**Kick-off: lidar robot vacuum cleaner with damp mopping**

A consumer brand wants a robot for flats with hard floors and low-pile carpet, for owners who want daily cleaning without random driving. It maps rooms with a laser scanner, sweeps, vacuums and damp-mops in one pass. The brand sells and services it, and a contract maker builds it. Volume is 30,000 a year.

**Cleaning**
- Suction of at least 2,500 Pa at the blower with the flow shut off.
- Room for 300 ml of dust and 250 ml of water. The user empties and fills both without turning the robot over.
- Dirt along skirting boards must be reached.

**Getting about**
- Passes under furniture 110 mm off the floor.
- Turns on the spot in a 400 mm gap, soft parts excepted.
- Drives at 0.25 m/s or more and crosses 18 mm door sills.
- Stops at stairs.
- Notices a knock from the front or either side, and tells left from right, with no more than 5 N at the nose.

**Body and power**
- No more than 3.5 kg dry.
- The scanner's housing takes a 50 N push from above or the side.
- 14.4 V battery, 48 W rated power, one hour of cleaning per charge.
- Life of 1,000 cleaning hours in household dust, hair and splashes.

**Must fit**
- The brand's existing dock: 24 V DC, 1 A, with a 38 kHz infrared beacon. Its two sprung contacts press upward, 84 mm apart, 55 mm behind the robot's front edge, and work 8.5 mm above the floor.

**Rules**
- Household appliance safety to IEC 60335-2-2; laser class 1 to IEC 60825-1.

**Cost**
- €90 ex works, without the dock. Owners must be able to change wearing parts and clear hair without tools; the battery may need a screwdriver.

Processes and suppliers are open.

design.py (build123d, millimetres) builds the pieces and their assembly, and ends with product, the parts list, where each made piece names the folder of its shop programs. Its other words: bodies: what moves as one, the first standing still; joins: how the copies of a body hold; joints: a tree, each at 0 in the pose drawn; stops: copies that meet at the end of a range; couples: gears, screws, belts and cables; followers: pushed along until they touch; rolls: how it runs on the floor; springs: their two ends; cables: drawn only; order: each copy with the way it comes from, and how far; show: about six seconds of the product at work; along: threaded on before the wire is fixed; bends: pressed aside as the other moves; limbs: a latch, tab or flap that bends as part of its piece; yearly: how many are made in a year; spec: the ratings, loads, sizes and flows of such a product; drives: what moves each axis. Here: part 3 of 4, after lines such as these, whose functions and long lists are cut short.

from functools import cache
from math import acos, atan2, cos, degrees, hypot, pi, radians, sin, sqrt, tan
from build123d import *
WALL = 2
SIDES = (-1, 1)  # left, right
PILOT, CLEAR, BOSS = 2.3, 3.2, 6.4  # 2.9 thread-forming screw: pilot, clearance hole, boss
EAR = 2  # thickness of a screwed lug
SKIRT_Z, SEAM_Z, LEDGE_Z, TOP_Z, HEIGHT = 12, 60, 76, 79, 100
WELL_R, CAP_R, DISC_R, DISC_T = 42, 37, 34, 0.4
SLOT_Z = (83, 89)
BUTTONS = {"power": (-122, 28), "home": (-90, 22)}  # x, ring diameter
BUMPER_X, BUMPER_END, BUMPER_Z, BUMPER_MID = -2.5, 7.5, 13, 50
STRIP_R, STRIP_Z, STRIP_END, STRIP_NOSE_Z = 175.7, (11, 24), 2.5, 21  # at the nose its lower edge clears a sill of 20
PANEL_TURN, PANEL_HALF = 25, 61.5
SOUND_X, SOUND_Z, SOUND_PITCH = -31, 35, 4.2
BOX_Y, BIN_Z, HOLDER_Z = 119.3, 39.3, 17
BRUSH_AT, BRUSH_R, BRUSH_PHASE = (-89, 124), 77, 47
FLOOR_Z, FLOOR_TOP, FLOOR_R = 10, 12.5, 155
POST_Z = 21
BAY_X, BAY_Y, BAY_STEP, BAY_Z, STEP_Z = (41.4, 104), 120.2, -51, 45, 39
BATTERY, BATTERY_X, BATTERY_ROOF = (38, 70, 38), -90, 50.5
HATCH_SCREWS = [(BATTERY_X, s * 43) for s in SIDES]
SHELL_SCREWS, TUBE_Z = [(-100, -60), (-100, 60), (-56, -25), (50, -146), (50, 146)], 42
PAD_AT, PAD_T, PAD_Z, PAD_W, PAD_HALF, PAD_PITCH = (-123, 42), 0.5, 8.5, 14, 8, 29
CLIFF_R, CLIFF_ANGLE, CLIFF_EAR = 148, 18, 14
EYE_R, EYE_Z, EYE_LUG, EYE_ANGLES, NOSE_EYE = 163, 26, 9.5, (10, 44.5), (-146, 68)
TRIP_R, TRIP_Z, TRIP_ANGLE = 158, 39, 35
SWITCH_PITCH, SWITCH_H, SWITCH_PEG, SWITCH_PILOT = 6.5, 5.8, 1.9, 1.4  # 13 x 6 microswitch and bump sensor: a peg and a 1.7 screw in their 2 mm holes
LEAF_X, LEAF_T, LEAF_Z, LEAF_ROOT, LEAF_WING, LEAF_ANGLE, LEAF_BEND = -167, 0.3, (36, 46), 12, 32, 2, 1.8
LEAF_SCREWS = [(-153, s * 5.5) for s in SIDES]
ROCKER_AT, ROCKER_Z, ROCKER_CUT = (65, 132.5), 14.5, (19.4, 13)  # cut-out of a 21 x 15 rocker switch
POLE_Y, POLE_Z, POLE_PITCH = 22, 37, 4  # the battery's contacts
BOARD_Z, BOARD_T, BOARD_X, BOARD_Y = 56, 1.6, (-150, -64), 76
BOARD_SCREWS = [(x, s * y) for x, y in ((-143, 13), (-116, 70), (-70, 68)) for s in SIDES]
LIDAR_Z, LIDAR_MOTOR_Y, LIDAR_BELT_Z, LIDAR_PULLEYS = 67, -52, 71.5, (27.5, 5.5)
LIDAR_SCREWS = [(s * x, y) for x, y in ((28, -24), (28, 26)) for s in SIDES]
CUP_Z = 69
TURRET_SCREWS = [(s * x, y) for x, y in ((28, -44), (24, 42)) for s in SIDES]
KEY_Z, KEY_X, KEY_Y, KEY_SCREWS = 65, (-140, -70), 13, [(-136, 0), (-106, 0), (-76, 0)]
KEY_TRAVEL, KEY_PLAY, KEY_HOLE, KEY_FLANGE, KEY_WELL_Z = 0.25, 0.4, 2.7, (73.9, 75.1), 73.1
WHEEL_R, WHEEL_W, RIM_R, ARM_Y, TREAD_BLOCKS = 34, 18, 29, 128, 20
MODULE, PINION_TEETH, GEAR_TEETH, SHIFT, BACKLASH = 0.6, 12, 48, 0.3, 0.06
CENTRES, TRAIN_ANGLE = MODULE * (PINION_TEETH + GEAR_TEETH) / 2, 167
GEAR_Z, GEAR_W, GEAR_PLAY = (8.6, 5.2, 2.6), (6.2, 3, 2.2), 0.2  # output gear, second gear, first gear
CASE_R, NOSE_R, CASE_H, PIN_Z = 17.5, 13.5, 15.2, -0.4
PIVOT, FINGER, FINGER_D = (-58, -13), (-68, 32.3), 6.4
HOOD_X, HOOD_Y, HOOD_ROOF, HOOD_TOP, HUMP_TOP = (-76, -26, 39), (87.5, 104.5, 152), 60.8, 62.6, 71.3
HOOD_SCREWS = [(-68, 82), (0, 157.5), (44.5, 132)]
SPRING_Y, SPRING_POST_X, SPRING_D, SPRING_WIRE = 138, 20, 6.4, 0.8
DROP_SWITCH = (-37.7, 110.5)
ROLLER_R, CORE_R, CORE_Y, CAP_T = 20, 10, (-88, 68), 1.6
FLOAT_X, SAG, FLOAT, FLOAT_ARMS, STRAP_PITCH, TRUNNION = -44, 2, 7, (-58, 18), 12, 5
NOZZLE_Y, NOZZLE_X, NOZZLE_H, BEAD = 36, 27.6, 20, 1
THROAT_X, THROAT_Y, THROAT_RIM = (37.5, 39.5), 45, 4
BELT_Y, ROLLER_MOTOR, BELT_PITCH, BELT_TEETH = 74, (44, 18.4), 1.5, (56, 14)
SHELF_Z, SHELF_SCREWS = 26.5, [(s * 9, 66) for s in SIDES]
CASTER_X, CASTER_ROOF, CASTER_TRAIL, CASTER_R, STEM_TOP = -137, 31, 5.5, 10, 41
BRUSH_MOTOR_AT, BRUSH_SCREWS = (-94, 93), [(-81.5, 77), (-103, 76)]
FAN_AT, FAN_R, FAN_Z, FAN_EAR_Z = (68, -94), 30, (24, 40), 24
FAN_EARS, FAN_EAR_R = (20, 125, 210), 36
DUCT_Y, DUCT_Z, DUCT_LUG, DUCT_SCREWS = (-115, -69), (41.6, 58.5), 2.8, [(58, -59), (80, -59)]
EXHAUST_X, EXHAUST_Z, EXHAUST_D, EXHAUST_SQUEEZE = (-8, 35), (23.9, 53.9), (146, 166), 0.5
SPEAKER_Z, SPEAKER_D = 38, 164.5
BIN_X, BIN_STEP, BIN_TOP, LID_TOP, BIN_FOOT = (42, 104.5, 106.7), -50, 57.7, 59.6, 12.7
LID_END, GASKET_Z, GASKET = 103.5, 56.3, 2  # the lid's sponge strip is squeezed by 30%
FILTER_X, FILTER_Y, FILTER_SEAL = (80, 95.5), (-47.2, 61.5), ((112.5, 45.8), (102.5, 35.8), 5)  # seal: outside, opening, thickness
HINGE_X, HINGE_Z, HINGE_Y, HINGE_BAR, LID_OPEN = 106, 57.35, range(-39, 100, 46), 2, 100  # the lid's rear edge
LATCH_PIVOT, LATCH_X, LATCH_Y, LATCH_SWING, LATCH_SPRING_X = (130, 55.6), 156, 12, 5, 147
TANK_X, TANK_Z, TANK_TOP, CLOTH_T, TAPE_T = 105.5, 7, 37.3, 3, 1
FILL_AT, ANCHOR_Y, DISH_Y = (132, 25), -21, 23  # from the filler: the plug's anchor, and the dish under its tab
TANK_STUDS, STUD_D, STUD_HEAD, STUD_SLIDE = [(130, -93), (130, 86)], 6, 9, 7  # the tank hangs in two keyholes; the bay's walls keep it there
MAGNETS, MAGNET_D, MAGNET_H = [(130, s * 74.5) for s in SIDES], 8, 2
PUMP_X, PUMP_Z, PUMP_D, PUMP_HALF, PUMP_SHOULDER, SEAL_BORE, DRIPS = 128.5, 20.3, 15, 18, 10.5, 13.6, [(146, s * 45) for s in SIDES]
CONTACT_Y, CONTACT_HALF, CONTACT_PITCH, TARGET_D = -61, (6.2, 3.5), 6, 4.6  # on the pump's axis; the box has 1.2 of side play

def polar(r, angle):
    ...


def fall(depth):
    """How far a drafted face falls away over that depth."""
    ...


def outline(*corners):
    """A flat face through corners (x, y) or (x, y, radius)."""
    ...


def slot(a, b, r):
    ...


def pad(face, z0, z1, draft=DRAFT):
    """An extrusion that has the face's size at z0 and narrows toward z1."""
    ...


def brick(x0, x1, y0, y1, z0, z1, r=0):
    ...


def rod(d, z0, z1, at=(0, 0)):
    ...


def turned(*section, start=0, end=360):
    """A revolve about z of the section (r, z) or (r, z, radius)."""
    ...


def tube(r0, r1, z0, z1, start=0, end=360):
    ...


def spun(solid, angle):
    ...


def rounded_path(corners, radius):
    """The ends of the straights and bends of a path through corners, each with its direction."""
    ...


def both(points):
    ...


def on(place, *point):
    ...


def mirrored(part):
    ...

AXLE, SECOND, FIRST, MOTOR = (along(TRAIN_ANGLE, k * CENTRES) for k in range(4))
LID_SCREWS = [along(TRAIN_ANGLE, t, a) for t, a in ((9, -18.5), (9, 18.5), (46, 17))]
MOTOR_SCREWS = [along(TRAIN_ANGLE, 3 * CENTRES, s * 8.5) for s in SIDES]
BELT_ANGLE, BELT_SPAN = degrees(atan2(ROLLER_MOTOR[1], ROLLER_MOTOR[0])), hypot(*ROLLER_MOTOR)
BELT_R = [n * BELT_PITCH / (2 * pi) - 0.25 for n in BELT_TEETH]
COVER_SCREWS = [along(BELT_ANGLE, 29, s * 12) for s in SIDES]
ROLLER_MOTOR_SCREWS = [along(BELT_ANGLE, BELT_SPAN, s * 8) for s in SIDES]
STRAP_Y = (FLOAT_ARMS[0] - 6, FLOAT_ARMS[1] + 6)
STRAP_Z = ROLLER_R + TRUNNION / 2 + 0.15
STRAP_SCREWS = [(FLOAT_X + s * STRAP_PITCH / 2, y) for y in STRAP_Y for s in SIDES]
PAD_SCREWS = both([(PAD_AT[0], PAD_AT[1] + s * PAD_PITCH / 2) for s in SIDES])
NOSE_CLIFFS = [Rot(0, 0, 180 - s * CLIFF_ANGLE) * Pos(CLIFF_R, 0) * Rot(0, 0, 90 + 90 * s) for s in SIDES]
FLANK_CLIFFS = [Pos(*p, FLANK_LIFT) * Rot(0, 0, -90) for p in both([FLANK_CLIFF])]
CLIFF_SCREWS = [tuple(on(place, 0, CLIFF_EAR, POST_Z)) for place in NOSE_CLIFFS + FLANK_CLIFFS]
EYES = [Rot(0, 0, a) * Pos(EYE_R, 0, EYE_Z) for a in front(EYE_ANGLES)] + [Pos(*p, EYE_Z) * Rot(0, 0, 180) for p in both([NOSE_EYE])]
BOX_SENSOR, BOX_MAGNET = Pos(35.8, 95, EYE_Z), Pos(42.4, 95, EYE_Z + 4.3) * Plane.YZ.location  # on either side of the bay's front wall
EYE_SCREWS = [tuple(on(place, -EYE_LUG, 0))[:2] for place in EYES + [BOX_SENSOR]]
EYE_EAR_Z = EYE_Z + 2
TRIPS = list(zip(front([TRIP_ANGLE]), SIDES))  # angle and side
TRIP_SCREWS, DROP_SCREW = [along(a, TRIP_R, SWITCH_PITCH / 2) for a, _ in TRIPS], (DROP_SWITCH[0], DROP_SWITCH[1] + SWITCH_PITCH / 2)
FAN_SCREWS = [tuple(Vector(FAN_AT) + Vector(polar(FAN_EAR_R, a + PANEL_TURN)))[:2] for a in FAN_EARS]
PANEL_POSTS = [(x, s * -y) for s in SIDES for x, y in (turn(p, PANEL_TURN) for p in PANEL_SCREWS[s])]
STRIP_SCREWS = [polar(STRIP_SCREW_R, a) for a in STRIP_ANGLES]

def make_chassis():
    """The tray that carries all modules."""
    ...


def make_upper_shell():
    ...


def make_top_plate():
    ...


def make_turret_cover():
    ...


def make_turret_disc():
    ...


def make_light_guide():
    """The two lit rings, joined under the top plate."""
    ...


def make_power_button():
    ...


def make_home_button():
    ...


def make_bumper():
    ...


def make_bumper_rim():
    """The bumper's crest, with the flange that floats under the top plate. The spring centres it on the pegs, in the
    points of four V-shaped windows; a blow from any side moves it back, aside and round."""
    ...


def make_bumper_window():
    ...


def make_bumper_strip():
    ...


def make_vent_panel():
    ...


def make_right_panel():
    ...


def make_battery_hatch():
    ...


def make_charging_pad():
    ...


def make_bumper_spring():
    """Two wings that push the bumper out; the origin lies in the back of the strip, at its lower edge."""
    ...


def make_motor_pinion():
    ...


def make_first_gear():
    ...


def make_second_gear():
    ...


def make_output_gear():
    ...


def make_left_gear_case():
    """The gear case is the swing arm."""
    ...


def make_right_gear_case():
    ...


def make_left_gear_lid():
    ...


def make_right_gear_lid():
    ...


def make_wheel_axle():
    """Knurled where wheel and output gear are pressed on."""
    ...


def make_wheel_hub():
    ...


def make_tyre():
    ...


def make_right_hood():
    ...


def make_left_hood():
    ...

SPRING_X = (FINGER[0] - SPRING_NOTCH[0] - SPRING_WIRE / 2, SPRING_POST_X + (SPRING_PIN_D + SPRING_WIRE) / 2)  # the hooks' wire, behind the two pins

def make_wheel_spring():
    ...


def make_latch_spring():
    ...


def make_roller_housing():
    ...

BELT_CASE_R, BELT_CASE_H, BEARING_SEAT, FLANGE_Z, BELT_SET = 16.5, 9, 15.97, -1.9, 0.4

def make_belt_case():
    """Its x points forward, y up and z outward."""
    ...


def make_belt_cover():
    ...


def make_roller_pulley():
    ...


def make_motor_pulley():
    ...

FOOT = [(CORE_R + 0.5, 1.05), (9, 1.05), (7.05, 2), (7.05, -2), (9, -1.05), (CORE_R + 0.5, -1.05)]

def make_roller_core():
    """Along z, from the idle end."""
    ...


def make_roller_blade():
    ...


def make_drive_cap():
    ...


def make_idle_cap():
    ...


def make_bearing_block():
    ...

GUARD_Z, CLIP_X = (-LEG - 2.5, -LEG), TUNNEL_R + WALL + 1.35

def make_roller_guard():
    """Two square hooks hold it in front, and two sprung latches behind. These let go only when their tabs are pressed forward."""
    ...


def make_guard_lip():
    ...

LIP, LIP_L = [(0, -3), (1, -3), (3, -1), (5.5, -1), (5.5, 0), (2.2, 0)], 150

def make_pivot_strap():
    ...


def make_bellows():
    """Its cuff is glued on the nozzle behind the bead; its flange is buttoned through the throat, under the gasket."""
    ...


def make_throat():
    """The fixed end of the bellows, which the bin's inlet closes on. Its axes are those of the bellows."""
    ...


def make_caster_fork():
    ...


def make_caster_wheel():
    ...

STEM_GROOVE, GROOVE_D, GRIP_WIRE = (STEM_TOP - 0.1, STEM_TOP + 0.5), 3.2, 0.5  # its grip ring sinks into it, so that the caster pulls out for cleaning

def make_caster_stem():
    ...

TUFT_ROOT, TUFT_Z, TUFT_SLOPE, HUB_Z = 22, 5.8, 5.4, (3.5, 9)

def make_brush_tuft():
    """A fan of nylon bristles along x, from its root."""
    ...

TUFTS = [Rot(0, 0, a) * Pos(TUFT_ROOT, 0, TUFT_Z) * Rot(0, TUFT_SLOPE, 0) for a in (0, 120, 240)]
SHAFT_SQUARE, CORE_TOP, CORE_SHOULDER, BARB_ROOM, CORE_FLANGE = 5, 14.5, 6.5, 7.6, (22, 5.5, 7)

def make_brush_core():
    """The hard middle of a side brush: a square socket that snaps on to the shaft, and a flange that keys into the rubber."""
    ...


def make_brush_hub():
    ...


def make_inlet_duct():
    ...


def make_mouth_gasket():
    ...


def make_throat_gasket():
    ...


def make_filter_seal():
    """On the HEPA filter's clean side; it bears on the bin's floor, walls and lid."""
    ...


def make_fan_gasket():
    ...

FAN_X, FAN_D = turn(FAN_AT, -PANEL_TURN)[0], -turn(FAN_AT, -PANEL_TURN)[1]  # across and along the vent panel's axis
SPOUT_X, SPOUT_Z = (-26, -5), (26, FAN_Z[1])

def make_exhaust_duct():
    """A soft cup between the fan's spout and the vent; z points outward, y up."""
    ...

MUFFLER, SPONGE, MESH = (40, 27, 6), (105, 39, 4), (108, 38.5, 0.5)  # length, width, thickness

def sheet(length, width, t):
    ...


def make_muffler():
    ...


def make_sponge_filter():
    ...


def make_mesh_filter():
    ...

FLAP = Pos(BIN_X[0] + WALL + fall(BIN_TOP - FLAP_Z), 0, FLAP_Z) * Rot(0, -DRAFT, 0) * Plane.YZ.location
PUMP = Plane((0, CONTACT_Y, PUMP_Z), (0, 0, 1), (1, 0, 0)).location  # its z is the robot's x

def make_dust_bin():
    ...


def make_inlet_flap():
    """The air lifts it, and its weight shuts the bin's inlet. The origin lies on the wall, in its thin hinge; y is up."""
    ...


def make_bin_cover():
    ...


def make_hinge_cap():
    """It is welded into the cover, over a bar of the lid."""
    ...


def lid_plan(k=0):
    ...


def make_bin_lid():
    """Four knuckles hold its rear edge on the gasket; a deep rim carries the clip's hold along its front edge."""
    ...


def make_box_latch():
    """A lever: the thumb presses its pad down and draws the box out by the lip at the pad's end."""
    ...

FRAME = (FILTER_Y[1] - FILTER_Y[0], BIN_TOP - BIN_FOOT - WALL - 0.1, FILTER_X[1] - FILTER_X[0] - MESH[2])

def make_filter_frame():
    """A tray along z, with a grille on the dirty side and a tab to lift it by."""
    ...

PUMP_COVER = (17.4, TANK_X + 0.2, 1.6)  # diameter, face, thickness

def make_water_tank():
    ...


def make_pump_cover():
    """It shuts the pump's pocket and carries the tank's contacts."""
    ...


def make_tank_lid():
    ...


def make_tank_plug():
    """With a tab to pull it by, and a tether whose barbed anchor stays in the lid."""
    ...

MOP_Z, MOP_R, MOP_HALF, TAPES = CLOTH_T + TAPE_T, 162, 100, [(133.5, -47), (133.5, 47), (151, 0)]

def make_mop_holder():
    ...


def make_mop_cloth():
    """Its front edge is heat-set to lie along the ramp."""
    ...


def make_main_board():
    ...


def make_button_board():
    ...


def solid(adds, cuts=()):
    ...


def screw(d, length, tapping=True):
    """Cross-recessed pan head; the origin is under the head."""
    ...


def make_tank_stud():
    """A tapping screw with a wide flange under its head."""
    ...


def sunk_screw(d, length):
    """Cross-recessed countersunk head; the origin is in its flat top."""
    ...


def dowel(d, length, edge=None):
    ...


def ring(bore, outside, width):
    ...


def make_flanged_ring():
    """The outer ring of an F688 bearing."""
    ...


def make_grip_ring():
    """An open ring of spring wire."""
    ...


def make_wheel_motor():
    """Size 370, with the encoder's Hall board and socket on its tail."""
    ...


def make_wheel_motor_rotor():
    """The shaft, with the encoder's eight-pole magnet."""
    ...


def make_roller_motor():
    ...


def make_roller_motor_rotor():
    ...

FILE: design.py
@cache
def make_left_brush_drive():
    """Spur gearbox with its motor on top; the origin is on the floor under the output."""
    local = lambda p: (p[0] - BRUSH_AT[0], BRUSH_AT[1] - p[1])
    motor, lugs, top = local(BRUSH_MOTOR_AT), [local(p) for p in BRUSH_SCREWS], 35
    return solid([pad(slot((0, 0), motor, 12), POST_Z + EAR - 0.3, top, 0), rod(12, CORE_TOP + 0.5, top), rod(24, top, top + 15, motor), rod(6, top + 15, top + 16.5, motor),
                  *[brick(motor[0] + s * 8, motor[0] + s * 8.4, motor[1] - 1, motor[1] + 1, top + 14, top + 18) for s in SIDES], *[pad(slot(motor, p, 3.8), POST_Z, POST_Z + EAR, 0) for p in lugs]],
                 [rod(7.1, FLOOR_Z - 1, 22), *[rod(CLEAR, 0, top, p) for p in lugs]])


@cache
def make_right_brush_drive():
    return mirrored(make_left_brush_drive())


@cache
def make_brush_shaft():
    """Its square end is slit and barbed: a brush goes on at 12 N and comes off at 25 N."""
    half, tip = SHAFT_SQUARE / 2, HUB_Z[0] + 0.3
    prong = [(half, CORE_TOP), (half, CORE_SHOULDER + 0.05), (half + 0.45, CORE_SHOULDER - 0.4), (half + 0.45, CORE_SHOULDER - 0.8), (half - 0.4, tip)]
    return solid([rod(7, CORE_TOP, 21.9), Plane.XZ * pad(outline(*prong, *[(-x, z) for x, z in prong[::-1]]), -half, half, 0) & rod(BARB_ROOM - 0.4, 0, 20)], [brick(-1, 1, -3, 3, 0, CORE_TOP - 1.5)])


def scroll_plan(inset):
    spiral = [polar(25.8 + (FAN_R - 25.8) * min(k / 6, 1) - 2 * max(k - 10, 0) / 2 - inset, 210 + 27.5 * k) for k in range(13)]
    return Face(Wire([Edge.make_spline(spiral), Edge.make_line(spiral[-1], spiral[0])]))


@cache
def make_fan_scroll():
    """Its spout points to -y."""
    (z0, z1), (x0, x1), reach = FAN_Z, SPOUT_X, EXHAUST_D[0] + 3 - FAN_D
    lugs = [polar(FAN_EAR_R, a) for a in FAN_EARS]
    return solid([pad(scroll_plan(0), z0, z1, 0), brick(x0, x1, -reach, 0, *SPOUT_Z), *[pad(slot((0, 0), p, 4.5), FAN_EAR_Z + 1.5, FAN_EAR_Z + 3.5, 0) for p in lugs]],
                 [pad(scroll_plan(1.4), z0 + 1.5, z1 - 1.4, 0), brick(x0 + 1.3, x1 - 1.3, -reach - 1, -5, SPOUT_Z[0] + 1.3, z1 - 1.4), rod(28, z0 + 5, z1 + 1), rod(3.4, 0, z1), *[rod(5.5, 0, z1, p) for p in lugs]])


@cache
def make_fan_grommet():
    return solid([turned((1.9, 0), (4, 0), (4, 1.5), (2.75, 1.5), (2.75, 3.5), (4, 3.5), (4, 5), (1.9, 5))])


@cache
def make_fan_sleeve():
    """It takes the screw's force, so that the rubber stays soft."""
    return solid([tube(1.5, 1.9, 0, 5), tube(1.5, 4, 5, 5.5)])


@cache
def make_fan_motor():
    """Brushless stator on its driver board."""
    z = FAN_Z[0]
    return solid([rod(27, z - 8, z), brick(-17, 17, -15, 15, z - 9.6, z - 8, 4), brick(-6, 6, 13.8, 18, z - 8.5, z - 4)], [rod(3.06, z - 8.5, z + 1)])


@cache
def make_fan_impeller():
    z0, z1, r = FAN_Z[0] + 2.3, FAN_Z[1] - 2.2, 23
    vane = Face(Wire([Edge.make_three_point_arc(polar(11, 0), polar(17, 28), polar(r - 0.2, 48)), Edge.make_line(polar(r - 0.2, 48), polar(r - 0.2, 52)),
                      Edge.make_three_point_arc(polar(r - 0.2, 52), polar(17, 33), polar(11, 7)), Edge.make_line(polar(11, 7), polar(11, 0))]))
    return solid([rod(3, FAN_Z[0] - 8.4, z0 + 1), turned((0, z0), (r, z0), (r, z0 + 1), (6, z0 + 1), (2.5, z0 + 6), (0, z0 + 6)), tube(14, r, z1 - 1, z1), *[spun(pad(vane, z0 + 0.5, z1 - 0.5, 0), 40 * k) for k in range(9)]])


@cache
def make_lidar_base():
    top, motor = LIDAR_Z + 1.6, (0, LIDAR_MOTOR_Y)
    return solid([rod(64, LIDAR_Z, top), pad(slot((0, 0), motor, 14), LIDAR_Z, top, 0), *[pad(slot((0, 0), p, 4), LIDAR_Z, top, 0) for p in LIDAR_SCREWS], rod(56, 58, LIDAR_Z), brick(-32, -26, -7, 7, 59, 64), rod(19.5, top, top + 0.6), rod(17, top, top + 6)],
                 [rod(6.1, 60, 70, motor), rod(6, top, 80), *[rod(CLEAR, 60, 70, p) for p in LIDAR_SCREWS]])


@cache
def make_lidar_head():
    """The turning head, with its belt groove and the eyes of laser and line sensor."""
    r, z, eye = LIDAR_PULLEYS[0], LIDAR_BELT_Z, sum(SLOT_Z) / 2
    drum = turned((13, z - 2.3), (r + 0.8, z - 2.3), (r + 0.8, z - 1.6), (r - 0.75, z - 0.8), (r - 0.75, z + 0.8), (r + 0.8, z + 1.6), (r + 0.8, 74.5), (32, 76), (32, 96, 1.5), (0, 96), (0, 77), (12, 77), (12, z + 2.7), (13, z + 2.7))
    return solid([drum], [spun(Plane.YZ * rod(d, 26, 40, (y, eye)), 180) for d, y in ((6, -12), (10, 10))])


@cache
def make_lidar_motor():
    return solid([rod(24.4, -12.3, 0), rod(6, 0, 1.2), *[brick(s * 2.8, s * 3.2, 11, 14.5, -9, -7) for s in SIDES]], [rod(2.06, -11, 2)])


@cache
def make_lidar_pulley():
    r, z = LIDAR_PULLEYS[1], LIDAR_BELT_Z - LIDAR_Z
    return solid([rod(2, -10.9, z), turned((0, z - 2), (r + 0.8, z - 2), (r + 0.8, z - 1.6), (r - 0.75, z - 0.8), (r - 0.75, z + 0.8), (r + 0.8, z + 1.6), (r + 0.8, z + 2), (0, z + 2))])


def belt_plan(r0, r1, span):
    a = degrees(acos((r0 - r1) / span))
    p = lambda x, r, k: Vector(x, 0) + Vector(polar(r, k))
    return Face(Wire([Edge.make_three_point_arc(p(0, r0, a), p(0, r0, 180), p(0, r0, -a)), Edge.make_line(p(0, r0, -a), p(span, r1, -a)),
                      Edge.make_three_point_arc(p(span, r1, -a), p(span, r1, 0), p(span, r1, a)), Edge.make_line(p(span, r1, a), p(0, r0, a))]))


@cache
def make_lidar_belt():
    with BuildPart() as belt:
        path = belt_plan(*LIDAR_PULLEYS, -LIDAR_MOTOR_Y).outer_wire()
        with BuildSketch(Plane(path @ 0, z_dir=path % 0)):
            Circle(0.75)
        sweep(path=path)
    return belt.part


@cache
def make_roller_belt():
    return solid([pad(belt_plan(BELT_R[0] + 0.6, BELT_R[1] + 0.6, BELT_SPAN), 3.7, 7.7, 0)], [pad(belt_plan(*BELT_R, BELT_SPAN), 0, 9, 0)])


@cache
def make_bristle_strip():
    """A strip of nylon tufts that lean to form a V along the roller."""
    length, count = CORE_Y[1] - CORE_Y[0], 24
    tufts = [Pos(CORE_R + 0.4, 0, (k + 0.5) * length / count) * Rot(0, 0, 50 * abs(2 * (k + 0.5) / count - 1) - 25) * Rot(0, 90, 0) * Solid.make_cone(0.9, 1.9, 9.4) for k in range(count)]
    return solid([pad(outline(*FOOT), 0, length, 0), *tufts])


@cache
def make_battery():
    """Four 18650 cells and their protection board in a case, with three pads in its side."""
    w, length, h = BATTERY
    return solid([Plane.XZ * brick(-w / 2, w / 2, 0, h, -length / 2, length / 2, 9)], [Pos(w / 2, y, POLE_Z - FLOOR_Z - 1) * make_battery_terminal() for y in POLES_Y])


POLES_Y = [POLE_Y + k * POLE_PITCH for k in (-1, 0, 1)]  # minus, thermistor, plus


@cache
def make_battery_terminal():
    return solid([brick(-0.5, 0, -1.6, 1.6, -2.8, 2.8)])


@cache
def make_battery_socket():
    return solid([brick(0.5, 4.5, -6.4, 6.4, -4, 4)], [Plane.YZ * rod(2, -9, 9, (y - POLE_Y, 0)) for y in POLES_Y])


BATTERY_PAD = (20, 44, 2)


@cache
def make_battery_pad():
    return sheet(*BATTERY_PAD)


@cache
def make_switch_case():
    return solid([brick(-6.4, 6.4, -1.5, 5, 0, SWITCH_H), *[brick(x - 0.25, x + 0.25, -5, -1, 2.3, 3.5) for x in (-5.08, 0, 5.08)]], [rod(2, -1, 7, (s * SWITCH_PITCH / 2, 0)) for s in SIDES])


LEVER_AT = (-5.4, 5.3)


@cache
def make_switch_lever():
    """It switches 0.5 before the end of the arm's travel, and has 0.5 left there."""
    return solid([Pos(*LEVER_AT) * spun(brick(-0.2, 20, -0.12, 0.12, 1.3, 4.5), 12.5)])


FLAG_AT, FLAG_L, FLAG_ANGLE = (-5.4, 5.5), 23.3, 20


@cache
def make_bump_sensor():
    """A slotted light barrier with a socket at its end, and the pin of its lever."""
    ears = [pad(slot((FLAG_AT[0] + 1, 2), FLAG_AT, 1.6), z, z + 1.2, 0) for z in (0, SWITCH_H - 1.2)]
    return solid([brick(-6.5, 6.5, -3.5, 3.5, 0, SWITCH_H), brick(-9.5, -6.5, -3.5, 2.5, 1, SWITCH_H - 1), rod(1.5, 0, SWITCH_H, FLAG_AT), *ears], [rod(2, -1, 7, (s * SWITCH_PITCH / 2, 0)) for s in SIDES])


@cache
def make_bump_lever():
    """Its spring keeps it on the bumper. Its flag cuts the beam after 1 mm, and it is free to go 4.5 mm further."""
    return solid([Pos(*FLAG_AT) * spun(pad(slot((0, 0), (FLAG_L, 0), 1), 1.3, SWITCH_H - 1.3, 0), FLAG_ANGLE), rod(3.4, 1.3, SWITCH_H - 1.3, FLAG_AT)], [rod(1.6, 0, SWITCH_H, FLAG_AT)])


@cache
def make_key_switch():
    return solid([brick(-3, 3, -3, 3, 0, 3.5), *[brick(-4.5, 4.5, y - 0.35, y + 0.35, 0, 0.3) for y in (-2.25, 2.25)]], [rod(3.6, 2.5, 4)])


@cache
def make_key_plunger():
    return solid([rod(3.5, 2.5 + KEY_TRAVEL, 5)])


ROCKER_TABS, ROCKER_DEPTH = (0, 7), 20


@cache
def make_rocker_housing():
    end = ROCKER_CUT[0] / 2 - 0.25
    return solid([brick(-10.5, 10.5, -7.5, 7.5, 0, 2, 1), brick(-end, end, -6.35, 6.35, -12.5, 0), *[brick(x - 0.4, x + 0.4, -2.4, 2.4, -ROCKER_DEPTH, -12) for x in ROCKER_TABS],
                  *[Plane.XZ * pad(outline((s * (end - 0.1), -WALL - 0.05), (s * (end + 0.8), -WALL - 0.05), (s * (end - 0.1), -8)), -2.9, 2.9, 0) for s in SIDES]], [brick(-8.45, 8.45, -5.65, 5.65, -4.6, 3)])


@cache
def make_rocker():
    return solid([Plane.XZ * pad(outline((-7.2, -1), (7.2, -1), (7.6, 4.3), (0, 2.3), (-7.6, 2.2)), -5.55, 5.55, 0)])


@cache
def make_cliff_sensor():
    return solid([brick(-4.5, 4.5, -9, 9, FLOOR_TOP, FLOOR_TOP + 17, 1.5), brick(-2.85, 2.85, -7.35, 7.35, FLOOR_Z + 0.3, FLOOR_TOP, 1), pad(slot((0, 0), (0, CLIFF_EAR), 3.5), POST_Z, POST_Z + EAR, 0)],
                 [rod(CLEAR, 0, 30, (0, CLIFF_EAR)), *[rod(4, FLOOR_Z, FLOOR_Z + 1.5, (0, s * 3.5)) for s in SIDES]])


@cache
def make_eye():
    """A sensor module that looks along x, with a lug behind."""
    lug = (-EYE_LUG, 0)
    return solid([brick(-4, 3, -6.5, 6.5, 0, 8.5, 1), pad(slot((-3.5, 0), lug, 3.5), 2, 2 + EAR, 0), *[Plane.YZ * rod(4, 2, 4.5, (s * 3, 4.5)) for s in SIDES]], [rod(CLEAR, 0, 9, lug)])


@cache
def make_box_sensor():
    """A Hall switch that looks along x, with a lug behind."""
    lug = (-EYE_LUG, 0)
    return solid([brick(-4, 3, -6.5, 6.5, 0, 8.5, 1), pad(slot((-3.5, 0), lug, 3.5), 2, 2 + EAR, 0)], [rod(CLEAR, 0, 9, lug)])


@cache
def make_speaker():
    return solid([turned((0, -0.8), (12, -0.3), (12, 0), (14, 0), (14, -1), (11, -3.2), (6.75, -3.2), (6.75, -5), (0, -5))])


@cache
def make_hepa_filter():
    length, height, pleats = FRAME[0] - 3.3, FRAME[1] - 3.3, 24
    pitch = (length - 4) / pleats
    folds = [Plane.XZ * pad(outline((x - 0.4 * pitch, z), (x + 0.4 * pitch, z), (x, 9.5 - 0.85 * z - 0.7)), 1.5 - height / 2, height / 2 - 1.5, 0)
             for k in range(pleats) for x, z in (((k + 0.25) * pitch - length / 2 + 2, 0), ((k + 0.75) * pitch - length / 2 + 2, 9.5))]
    return solid([brick(-length / 2, length / 2, -height / 2, height / 2, 0, 9.5, 0.6)], folds)


@cache
def make_lid_gasket():
    """A sponge strip round the lid's edge, with a branch over the wall beside the filter."""
    low, y = BIN_TOP - GASKET, FILTER_Y[1] + 1.4
    return solid([pad(lid_plan(), low, BIN_TOP, 0) - pad(lid_plan(GASKET), low - 1, LID_TOP, 0), brick(FILTER_X[1] + FILTER_SEAL[2] - 0.4, LID_END - 1, y - GASKET / 2, y + GASKET / 2, low, BIN_TOP)])


@cache
def make_magnet():
    return dowel(MAGNET_D, MAGNET_H, 0.2)


PUMP_PORTS, SEAL_Z = [(-3.5, 0), (3.5, 0), (0, -4)], 16  # two outlets, inlet


@cache
def make_pump():
    """Its motor stays dry; its head has a groove for an O-ring 11 x 1.5."""
    return solid([rod(PUMP_D, -PUMP_HALF, PUMP_SHOULDER), rod(SEAL_BORE - 0.4, PUMP_SHOULDER, PUMP_HALF), *[rod(2.3, PUMP_HALF, PUMP_HALF + 5, p) for p in PUMP_PORTS]],
                 [rod(9.5, 12, 14.5), tube(5.6, 8, SEAL_Z - 1.05, SEAL_Z + 1.05), *[rod(1.4, 14, PUMP_HALF + 6, p) for p in PUMP_PORTS]])


@cache
def make_pump_seal():
    return solid([Solid.make_torus(6.35, 0.75)])


def hose(port, *corners):
    """From a port of the pump, round a bend to the right, and on through the corners."""
    start = on(PUMP, *PUMP_PORTS[port], PUMP_X + PUMP_HALF + 1)
    points = rounded_path([start, (HOSE_X, start.Y, start.Z), *corners], 5)
    path = Wire([Edge.make_tangent_arc(p, way, q) if k % 2 else Edge.make_line(p, q) for k, ((p, way), (q, _)) in enumerate(zip(points, points[1:]))])
    with BuildPart() as bent:
        with BuildSketch(Plane(points[0][0], z_dir=points[0][1])):
            Circle(1.55)
            Circle(1, mode=Mode.SUBTRACT)
        sweep(path=path)
    return bent.part


HOSE_X, STRAINER_AT = 157, (138, -8, TANK_Z + WALL + 3)


@cache
def make_short_hose():
    (u, v), z = DRIPS[0], PUMP_Z + PUMP_PORTS[1][0]
    return hose(1, (HOSE_X, v, z), (u, v, z), (u, v, TANK_Z + 3.5))


@cache
def make_long_hose():
    u, v = DRIPS[1]
    return hose(0, (HOSE_X, -20, PUMP_Z + PUMP_PORTS[0][0]), (HOSE_X, 25, 22), (u, v, 22), (u, v, TANK_Z + 3.5))


@cache
def make_suction_hose():
    x, y, z = STRAINER_AT
    return hose(2, (HOSE_X, -38, PUMP_Z), (x, -22, z), (x, y, z))


@cache
def make_strainer():
    """A cup of fine mesh on a barb."""
    return solid([rod(2.3, -4, 0), rod(6, 0, 10)], [rod(1.4, -5, 2), rod(4.5, 1.5, 11)])


def contact_block(x0, x1, bore):
    w, h = CONTACT_HALF
    return solid([brick(x0, x1, -w, w, -h, h)], [Pos(0, s * CONTACT_PITCH / 2) * bore for s in SIDES])


TARGET_L = 2.5


@cache
def make_tank_pin():
    return solid([Plane.YZ * rod(TARGET_D, 0, 0.5), Plane.YZ * rod(2, 0, TARGET_L)])


@cache
def make_tank_contacts():
    return contact_block(0, TARGET_L, make_tank_pin())


@cache
def make_bay_contacts():
    return contact_block(-4, 0, Plane.YZ * rod(2, -9, 9))


@cache
def contact_pin(length):
    return solid([Plane.YZ * rod(2, 0, length)])


@cache
def make_mop_tape():
    return solid([brick(-8, 8, -30, 30, 0, TAPE_T)])


# ---------------------------------------------------------------- assembly

DOWN = Rot(180, 0, 0)
ARMS = {s: Plane((0, s * ARM_Y, WHEEL_R), (1, 0, 0), (0, s, 0)).location for s in SIDES}
ROLLER, BUMPER, PANEL = Pos(0, 0, ROLLER_R), Pos(BUMPER_X, 0, 0), Rot(0, 0, PANEL_TURN)
FAN, VENT = Pos(*FAN_AT) * PANEL, PANEL * Plane.XZ.location
BRUSHES = [Pos(BRUSH_AT[0], s * BRUSH_AT[1]) * Rot(0, 0, -s * BRUSH_PHASE) for s in SIDES]
FILTER = Plane((FILTER_X[0] + MESH[2], sum(FILTER_Y) / 2, BIN_FOOT + WALL + FRAME[1] / 2), (0, 1, 0), (1, 0, 0)).location
UPRIGHT, OVER = Pos(), Pos(0, 0, SWITCH_H) * Rot(0, 180, 0)
BUMP_SENSORS = [Rot(0, 0, a) * Pos(TRIP_R, 0, TRIP_Z) * Rot(0, 0, -90) * (OVER if s < 0 else UPRIGHT) for a, s in TRIPS]
SWITCHES = [Pos(DROP_SWITCH[0], s * DROP_SWITCH[1], HOOD_TOP) * Rot(0, 0, 90) * (OVER if s < 0 else UPRIGHT) for s in SIDES]
BATTERY_SIDE = BATTERY_X + BATTERY[0] / 2
KEYS = [Pos(x, 0, KEY_Z + BOARD_T) for x, _ in BUTTONS.values()]
CONTACTS = [CONTACT_Y + s * CONTACT_PITCH / 2 for s in SIDES]
SPRING_Z, MESHED = WHEEL_R + FINGER[1], TRAIN_ANGLE + 180 / PINION_TEETH


def on_arm(s, point=AXLE, z=0, angle=0):
    return ARMS[s] * Pos(point[0], -s * point[1], z) * Rot(0, 0, -s * angle)


def across(y, way=1, x=0, z=ROLLER_R):
    """A place whose z runs across the robot."""
    return Plane((x, y, z), (-way, 0, 0), (0, way, 0)).location


BELT = across(BELT_Y)

if __name__ == "__main__":
    long_screw, usual_screw, short_screw, small_screw, motor_screw = screw(2.9, 13), screw(2.9, 9.5), screw(2.9, 6.5), screw(2.2, 6.5), screw(2.5, 5, False)

    assembly = Compound(children=[
        Pos() * make_chassis(),  # Chassis-1
        Pos() * make_upper_shell(),  # Upper shell-1
        Pos() * make_top_plate(),  # Top plate-1
        Pos() * make_turret_cover(),  # Turret cover-1
        Pos(0, 0, HEIGHT - DISC_T) * make_turret_disc(),  # Turret disc-1
        Pos() * make_light_guide(),  # Light guide-1
        Pos(BUTTONS["power"][0], 0) * make_power_button(),  # Power button-1
        Pos(BUTTONS["home"][0], 0) * make_home_button(),  # Home button-1
        BUMPER * make_bumper(),  # Bumper-1
        BUMPER * make_bumper_rim(),  # Bumper rim-1
        BUMPER * make_bumper_window(),  # Bumper window-1
        BUMPER * make_bumper_strip(),  # Bumper strip-1
        Pos(LEAF_X, 0, LEAF_Z[0]) * make_bumper_spring(),  # Bumper spring-1
        PANEL * make_vent_panel(),  # Vent panel-1
        Rot(0, 0, -PANEL_TURN) * make_right_panel(),  # Right panel-1
        Pos(BATTERY_X, 0, FLOOR_Z) * make_battery_hatch(),  # Battery hatch-1
        Pos(BATTERY_X, 0, FLOOR_Z + 1) * make_battery(),  # Battery-1
        *[Pos(BATTERY_SIDE, y, POLE_Z) * make_battery_terminal() for y in POLES_Y],  # Battery terminal
        Pos(BATTERY_SIDE, POLE_Y, POLE_Z) * make_battery_socket(),  # Battery socket-1
        *[Pos(BATTERY_SIDE, y, POLE_Z) * contact_pin(6) for y in POLES_Y],  # Battery pin
        Pos(BATTERY_X, 0, BATTERY_ROOF - BATTERY_PAD[2]) * make_battery_pad(),  # Battery pad-1
        *[Pos(*p, PAD_Z) * make_charging_pad() for p in both([PAD_AT])],  # Charging pad
        Pos(0, 0, BOARD_Z) * make_main_board(),  # Main board-1
        Pos(0, 0, KEY_Z) * make_button_board(),  # Button board-1
        *[place * make_key_switch() for place in KEYS],  # Key switch
        *[place * make_key_plunger() for place in KEYS],  # Key plunger
        *[place * make_bump_sensor() for place in BUMP_SENSORS],  # Bump sensor
        *[place * make_bump_lever() for place in BUMP_SENSORS],  # Bump sensor lever
        *[place * make_switch_case() for place in SWITCHES],  # Microswitch
        *[place * make_switch_lever() for place in SWITCHES],  # Microswitch lever
        Pos(*ROCKER_AT, ROCKER_Z) * DOWN * make_rocker_housing(),  # Power switch-1
        Pos(*ROCKER_AT, ROCKER_Z) * DOWN * make_rocker(),  # Power switch rocker-1
        *[place * make_cliff_sensor() for place in NOSE_CLIFFS + FLANK_CLIFFS],  # Cliff sensor
        *[place * make_eye() for place in (EYES[0], EYES[2])],  # Dock receiver
        *[place * make_eye() for place in (EYES[1], *EYES[4:])],  # Obstacle sensor
        EYES[3] * make_eye(),  # Wall sensor-1
        BOX_SENSOR * make_box_sensor(),  # Box sensor-1
        VENT * Pos(SOUND_X, SPEAKER_Z, SPEAKER_D) * make_speaker(),  # Speaker-1
        Pos() * make_left_hood(),  # Left hood-1
        Pos() * make_right_hood(),  # Right hood-1
        ARMS[-1] * make_left_gear_case(),  # Left gear case-1
        ARMS[1] * make_right_gear_case(),  # Right gear case-1
        ARMS[-1] * make_left_gear_lid(),  # Left gear lid-1
        ARMS[1] * make_right_gear_lid(),  # Right gear lid-1
        *[on_arm(s, MOTOR, 0, TRAIN_ANGLE + 90) * make_wheel_motor() for s in SIDES],  # Wheel motor
        *[on_arm(s, MOTOR) * make_wheel_motor_rotor() for s in SIDES],  # Wheel motor rotor
        *[on_arm(s, MOTOR, GEAR_Z[2] - 0.3, MESHED) * make_motor_pinion() for s in SIDES],  # Motor pinion
        *[on_arm(s, FIRST, GEAR_Z[2], MESHED) * make_first_gear() for s in SIDES],  # First gear
        *[on_arm(s, SECOND, GEAR_Z[1], MESHED) * make_second_gear() for s in SIDES],  # Second gear
        *[on_arm(s, AXLE, GEAR_Z[0], TRAIN_ANGLE) * make_output_gear() for s in SIDES],  # Output gear
        *[on_arm(s, p, PIN_Z) * dowel(2, 18) for s in SIDES for p in (FIRST, SECOND)],  # Gear pin
        *[on_arm(s, AXLE, z) * ring(5, 9, 5) for s in SIDES for z in (-3, CASE_H)],  # Axle bush
        *[on_arm(s) * make_wheel_axle() for s in SIDES],  # Wheel axle
        *[on_arm(s) * make_wheel_hub() for s in SIDES],  # Wheel hub
        *[on_arm(s) * make_tyre() for s in SIDES],  # Tyre
        *[on_arm(s, PIVOT, HOOD_Y[0] - 0.25 - ARM_Y) * dowel(4, 65) for s in SIDES],  # Pivot pin
        *[Pos(SPRING_X[0], s * SPRING_Y, SPRING_Z) * Rot(0, 90, 0) * make_wheel_spring() for s in SIDES],  # Wheel spring
        ROLLER * make_roller_housing(),  # Roller housing-1
        ROLLER * make_roller_guard(),  # Roller guard-1
        Plane.XZ.location * Pos(17, ROLLER_R + GUARD_Z[0], -sum(CORE_Y) / 2 - LIP_L / 2) * make_guard_lip(),  # Guard lip-1
        BELT * make_belt_case(),  # Belt case-1
        BELT * Pos(0, 0, BELT_CASE_H) * make_belt_cover(),  # Belt cover-1
        BELT * Pos(*ROLLER_MOTOR) * Rot(0, 0, BELT_ANGLE + 90) * make_roller_motor(),  # Roller motor-1
        BELT * Pos(*ROLLER_MOTOR) * make_roller_motor_rotor(),  # Roller motor rotor-1
        BELT * Pos(*ROLLER_MOTOR) * make_motor_pulley(),  # Motor pulley-1
        BELT * make_roller_pulley(),  # Roller pulley-1
        BELT * Rot(0, 0, BELT_ANGLE) * make_roller_belt(),  # Roller belt-1
        BELT * Pos(0, 0, -3) * ring(8, 10.6, 5),  # Roller bearing inner-1
        BELT * Pos(0, 0, -3) * make_flanged_ring(),  # Roller bearing outer-1
        across(CORE_Y[0]) * make_roller_core(),  # Roller core-1
        *[across(CORE_Y[0]) * Rot(0, 0, a) * make_roller_blade() for a in (0, 180)],  # Roller blade
        *[across(CORE_Y[0]) * Rot(0, 0, a) * make_bristle_strip() for a in (90, 270)],  # Bristle strip
        across(CORE_Y[1]) * make_drive_cap(),  # Drive cap-1
        across(CORE_Y[0], -1) * make_idle_cap(),  # Idle cap-1
        across(CORE_Y[0] + 5, -1) * dowel(3, 14),  # Roller pin-1
        across(CORE_Y[0] - 2, -1) * make_bearing_block(),  # Bearing block-1
        *[Pos(FLOAT_X, y, STRAP_Z) * make_pivot_strap() for y in STRAP_Y],  # Pivot strap
        ROLLER * Plane.YZ.location * make_bellows(),  # Bellows-1
        ROLLER * Plane.YZ.location * make_throat(),  # Throat-1
        ROLLER * Plane.YZ.location * Pos(0, NOZZLE_H / 2, THROAT_X[1]) * make_throat_gasket(),  # Throat gasket-1
        Pos(CASTER_X, 0) * make_caster_fork(),  # Caster fork-1
        across(0, 1, CASTER_X + CASTER_TRAIL, CASTER_R) * make_caster_wheel(),  # Caster wheel-1
        across(-12, 1, CASTER_X + CASTER_TRAIL, CASTER_R) * dowel(3, 24),  # Caster axle-1
        Pos(CASTER_X, 0) * make_caster_stem(),  # Caster stem-1
        Pos(CASTER_X, 0, STEM_GROOVE[1] - GRIP_WIRE / 2) * make_grip_ring(),  # Caster clip-1
        Pos(BRUSH_AT[0], -BRUSH_AT[1]) * make_left_brush_drive(),  # Left brush drive-1
        Pos(*BRUSH_AT) * make_right_brush_drive(),  # Right brush drive-1
        BRUSHES[0] * make_brush_shaft(),  # Left brush shaft-1
        BRUSHES[1] * make_brush_shaft(),  # Right brush shaft-1
        *[place * make_brush_core() for place in BRUSHES],  # Brush core
        *[place * make_brush_hub() for place in BRUSHES],  # Brush hub
        *[place * arm * make_brush_tuft() for place in BRUSHES for arm in TUFTS],  # Brush tuft
        FAN * make_fan_scroll(),  # Fan scroll-1
        FAN * make_fan_motor(),  # Fan motor-1
        FAN * make_fan_impeller(),  # Fan impeller-1
        *[Pos(*p, FAN_EAR_Z) * make_fan_grommet() for p in FAN_SCREWS],  # Fan mount
        *[Pos(*p, FAN_EAR_Z) * make_fan_sleeve() for p in FAN_SCREWS],  # Fan sleeve
        Pos(*FAN_AT, FAN_Z[1]) * make_fan_gasket(),  # Fan gasket-1
        Pos() * make_inlet_duct(),  # Inlet duct-1
        Plane.YZ.location * Pos(sum(DUCT_Y) / 2, sum(DUCT_Z) / 2, BAY_X[1]) * make_mouth_gasket(),  # Mouth gasket-1
        VENT * make_exhaust_duct(),  # Exhaust duct-1
        VENT * Pos(sum(EXHAUST_X) / 2, sum(EXHAUST_Z) / 2, EXHAUST_D[1] - MUFFLER[2]) * make_muffler(),  # Muffler-1
        Pos() * make_lidar_base(),  # Lidar base-1
        Pos() * make_lidar_head(),  # Lidar head-1
        Pos(0, 0, LIDAR_BELT_Z - 2.3) * ring(17, 19.9, 5),  # Lidar bearing inner-1
        Pos(0, 0, LIDAR_BELT_Z - 2.3) * ring(20, 26, 5),  # Lidar bearing outer-1
        Pos(0, LIDAR_MOTOR_Y, LIDAR_Z) * make_lidar_motor(),  # Lidar motor-1
        Pos(0, LIDAR_MOTOR_Y, LIDAR_Z) * make_lidar_pulley(),  # Lidar pulley-1
        Pos(0, 0, LIDAR_BELT_Z) * Rot(0, 0, -90) * make_lidar_belt(),  # Lidar belt-1
        Pos() * make_dust_bin(),  # Dust bin-1
        Pos() * make_bin_cover(),  # Bin cover-1
        FLAP * make_inlet_flap(),  # Inlet flap-1
        *[Pos(HINGE_X, y, HINGE_Z + HINGE_BAR / 2 + 0.1) * make_hinge_cap() for y in HINGE_Y],  # Hinge cap
        Pos() * make_bin_lid(),  # Bin lid-1
        Pos() * make_lid_gasket(),  # Lid gasket-1
        Pos() * make_box_latch(),  # Box latch-1
        Pos(LATCH_SPRING_X, 0, BIN_Z + WALL) * make_latch_spring(),  # Latch spring-1
        FILTER * make_filter_frame(),  # Filter frame-1
        FILTER * Pos(0, 0, -MESH[2]) * make_mesh_filter(),  # Mesh filter-1
        FILTER * Pos(0, 0, 1.5) * make_sponge_filter(),  # Sponge filter-1
        FILTER * Pos(0, 0, 1.5 + SPONGE[2]) * make_hepa_filter(),  # HEPA filter-1
        FILTER * Pos(0, 0, FRAME[2]) * make_filter_seal(),  # Filter seal-1
        *[Pos(*p, z) * make_magnet() for face in (BIN_Z, TANK_Z) for z in (face, face - MAGNET_H) for p in MAGNETS],  # Magnet
        BOX_MAGNET * make_magnet(),  # Sensor magnet-1
        Pos() * make_water_tank(),  # Water tank-1
        Pos() * make_tank_lid(),  # Tank lid-1
        Pos(*FILL_AT, BIN_Z - 2) * make_tank_plug(),  # Tank plug-1
        *[Pos(*p, BIN_Z + WALL + 0.2) * make_tank_stud() for p in TANK_STUDS],  # Tank stud
        PUMP * Pos(0, 0, PUMP_X) * make_pump(),  # Pump-1
        PUMP * Pos(0, 0, PUMP_X + SEAL_Z) * make_pump_seal(),  # Pump seal-1
        PUMP * Pos(0, 0, PUMP_COVER[1]) * make_pump_cover(),  # Pump cover-1
        Pos() * make_short_hose(),  # Short hose-1
        Pos() * make_long_hose(),  # Long hose-1
        Pos() * make_suction_hose(),  # Suction hose-1
        across(STRAINER_AT[1], 1, STRAINER_AT[0], STRAINER_AT[2]) * make_strainer(),  # Strainer-1
        Pos(TANK_X, CONTACT_Y, PUMP_Z) * make_tank_contacts(),  # Tank contacts-1
        *[Pos(TANK_X, y, PUMP_Z) * make_tank_pin() for y in CONTACTS],  # Tank pin
        Pos(BAY_X[1], CONTACT_Y, PUMP_Z) * make_bay_contacts(),  # Bay contacts-1
        *[Pos(TANK_X - 7, y, PUMP_Z) * contact_pin(7) for y in CONTACTS],  # Bay pin
        Pos() * make_mop_holder(),  # Mop holder-1
        *[Pos(*p, MOP_Z - TAPE_T) * make_mop_tape() for p in TAPES],  # Mop tape
        Pos() * make_mop_cloth(),  # Mop cloth-1
        *[Pos(*p, TUBE_Z - 2.5) * DOWN * usual_screw for p in SHELL_SCREWS],  # Shell screw
        *[Pos(*p, FLOOR_Z - WALL) * DOWN * sunk_screw(2.9, 9.5) for p in HATCH_SCREWS],  # Hatch screw
        *[Pos(*p, POST_Z + EAR) * usual_screw for p in both(HOOD_SCREWS)],  # Hood screw
        *[Pos(*p, POST_Z + EAR) * usual_screw for p in both(BRUSH_SCREWS)],  # Brush drive screw
        *[Pos(x, y, z + EAR) * usual_screw for x, y, z in CLIFF_SCREWS],  # Cliff sensor screw
        *[Pos(*p, EYE_EAR_Z + EAR) * usual_screw for p in EYE_SCREWS],  # Sensor screw
        *[Pos(*p, POST_Z + PAD_T) * short_screw for p in PAD_SCREWS],  # Pad screw
        *[Pos(*p, LEAF_Z[1] + LEAF_T) * short_screw for p in LEAF_SCREWS],  # Spring screw
        *[Pos(*p, STRAP_Z + 1) * usual_screw for p in STRAP_SCREWS],  # Strap screw
        *[Pos(*p, FAN_EAR_Z + 5.5) * long_screw for p in FAN_SCREWS],  # Fan screw
        *[Pos(*p, DUCT_Z[0] + DUCT_LUG - fall(BAY_X[1] - p[0])) * usual_screw for p in DUCT_SCREWS],  # Duct screw
        *[Pos(*p, BAY_Z + EAR) * usual_screw for p in PANEL_POSTS],  # Panel screw
        *[Pos(*p, BOARD_Z + BOARD_T) * usual_screw for p in BOARD_SCREWS],  # Board screw
        *[Pos(*p, LIDAR_Z + 1.6) * usual_screw for p in LIDAR_SCREWS],  # Lidar screw
        *[Pos(*p, CUP_Z + EAR) * usual_screw for p in TURRET_SCREWS],  # Turret screw
        *[Pos(*p, z + SWITCH_H) * screw(1.7, 9.5) for points, z in ((TRIP_SCREWS, TRIP_Z), (both([DROP_SCREW]), HOOD_TOP)) for p in points],  # Switch screw
        *[Pos(*p, KEY_Z) * DOWN * small_screw for p in KEY_SCREWS],  # Button board screw
        *[BUMPER * Pos(*p, STRIP_Z[0]) * DOWN * sunk_screw(2.2, 6.5) for p in STRIP_SCREWS],  # Strip screw
        *[on_arm(s, p, CASE_H + WALL) * small_screw for s in SIDES for p in LID_SCREWS],  # Gear lid screw
        *[on_arm(s, p, WALL) * motor_screw for s in SIDES for p in MOTOR_SCREWS],  # Wheel motor screw
        *[BELT * Pos(*p, WALL) * motor_screw for p in ROLLER_MOTOR_SCREWS],  # Roller motor screw
        *[BELT * Pos(*p, BELT_CASE_H + 1.6) * small_screw for p in COVER_SCREWS],  # Belt cover screw
        *[ROLLER * Pos(*p, SHELF_Z + EAR) * small_screw for p in SHELF_SCREWS],  # Belt case screw
    ])


def made(name, material, finish, **more):
    return {name: {"folder": name.lower().replace(" ", "_"), "material": material, "finish": finish, **more}}


def bought(name, what, material, finish, grams, **more):
    return {name: {"bought": what, "material": material, "finish": finish, "grams": grams, **more}}


def n(name, *numbers):
    """Copies by number; one number and an ellipsis give all up to it."""
    return [f"{name}-{k}" for k in (range(1, numbers[0] + 1) if ... in numbers else numbers or (1,))]


def put(copies, way=None, travel=60, **more):
    return {"put": n(copies) if isinstance(copies, str) and copies[0] != "@" else [copies] if isinstance(copies, str) else copies, **({"from": way, "travel": travel} if way else {}), **more}


def motor_threads(pitch):
    return [{"male": False, "d": 2.5, "pitch": 0.45, "from": [s * pitch / 2, 0, 0], "to": [s * pitch / 2, 0, -4]} for s in SIDES]


def sunk_screws(name, d, length):
    thread = {"male": True, "d": d, "pitch": -0.45 * d, "from": [0, 0, -0.55 * d], "to": [0, 0, -length]}
    return bought(name, f"countersunk tapping screw ISO 7050 {d} x {length}", "steel", STEEL, round(0.005 * d * d * length, 2), threads=[thread])


def hinge(name, on, moves, at, axis, **more):
    return {"name": name, "type": "hinge", "on": on, "moves": moves, "at": list(at), "axis": axis, **more}


def slide(name, on, moves, at, axis, travel, **more):
    return {"name": name, "type": "slide", "on": on, "moves": moves, "at": list(at), "axis": axis, "range": [0, travel], **more}


WHITE, BLACK, GREY, SMOKE, STEEL = "#f4f4f4 plastic", "#1e1e1e plastic", "#8a8d90 plastic", "#58595b plastic", "zinc steel"
UP, BELOW, AHEAD, BEHIND, LEFT, RIGHT = [0, 0, 1], [0, 0, -1], [-1, 0, 0], [1, 0, 0], [0, -1, 0], [0, 1, 0]
VENT_WAY = [*polar(1, 270 + PANEL_TURN), 0]
LIDAR = "lidar unit with DC motor, 360 degree laser triangulation scanner, 5 V 2 W, 312 rpm, class 1"
BLOWER = "brushless motor with driver and vacuum blower, 14.4 V 25 W, 23000 rpm, 3000 Pa"
WHEEL_MOTOR, BRUSH_MOTOR = "brushed DC motor 370 with Hall encoder and knurled shaft, 14.4 V 4 W, 6000 rpm", "brushed DC motor 385 with knurled shaft, 14.4 V 11 W, 7000 rpm"
SIDE_DRIVE = "side brush gear motor, {}, spur gearbox 50:1, 14.4 V 1.5 W, 150 rpm"
MICROSWITCH, TACT, ROCKER = "subminiature microswitch with long lever, 13 x 6, 3 A", "tactile switch 6 x 6 x 5, surface mount, 1.6 N", "snap-in rocker switch 21 x 15, 1-pole, 10 A"
FLAG = "bump sensor: slotted optical switch with sprung lever, 3.3 V 10 mA"
TARGETS, SPRUNG = "contact target connector, pads 4.6, 2 poles, 2 A", "spring-loaded contact pin connector, 2 poles, 2 A"
PACK, PACK_SOCKET = "lithium-ion pack 4S1P 18650, 14.4 V 3500 mAh, in a hard case with protection board and thermistor", "spring-loaded battery connector, 3 poles, 7 A"
ROLLER_BEARING = "flanged stainless ball bearing F688-2RS, 8 x 16 x 5"
LIDAR_PARTS = [f"Lidar {part}-1" for part in ("base", "head", "bearing inner", "bearing outer", "motor", "pulley", "belt")]
SCREWS = {"TAPPING 2.9x9.5": ("Shell", "Hood", "Brush drive", "Cliff sensor", "Sensor", "Strap", "Duct", "Panel", "Board", "Lidar", "Turret"), "TAPPING 2.9x6.5": ("Pad", "Spring"),
          "TAPPING 2.9x13": ("Fan",), "TAPPING 1.7x9.5": ("Switch",), "TAPPING 2.2x6.5": ("Button board", "Gear lid", "Belt cover", "Belt case"),
          "ISO7045 M2.5x5": ("Wheel motor", "Roller motor")}  # the motors' screws have a locking patch, which isn't drawn
HANDS = [(-1, 1, "left", "Left"), (1, 2, "right", "Right")]
RATIO, BOX_OUT = GEAR_TEETH / PINION_TEETH, 140

pieces = {}
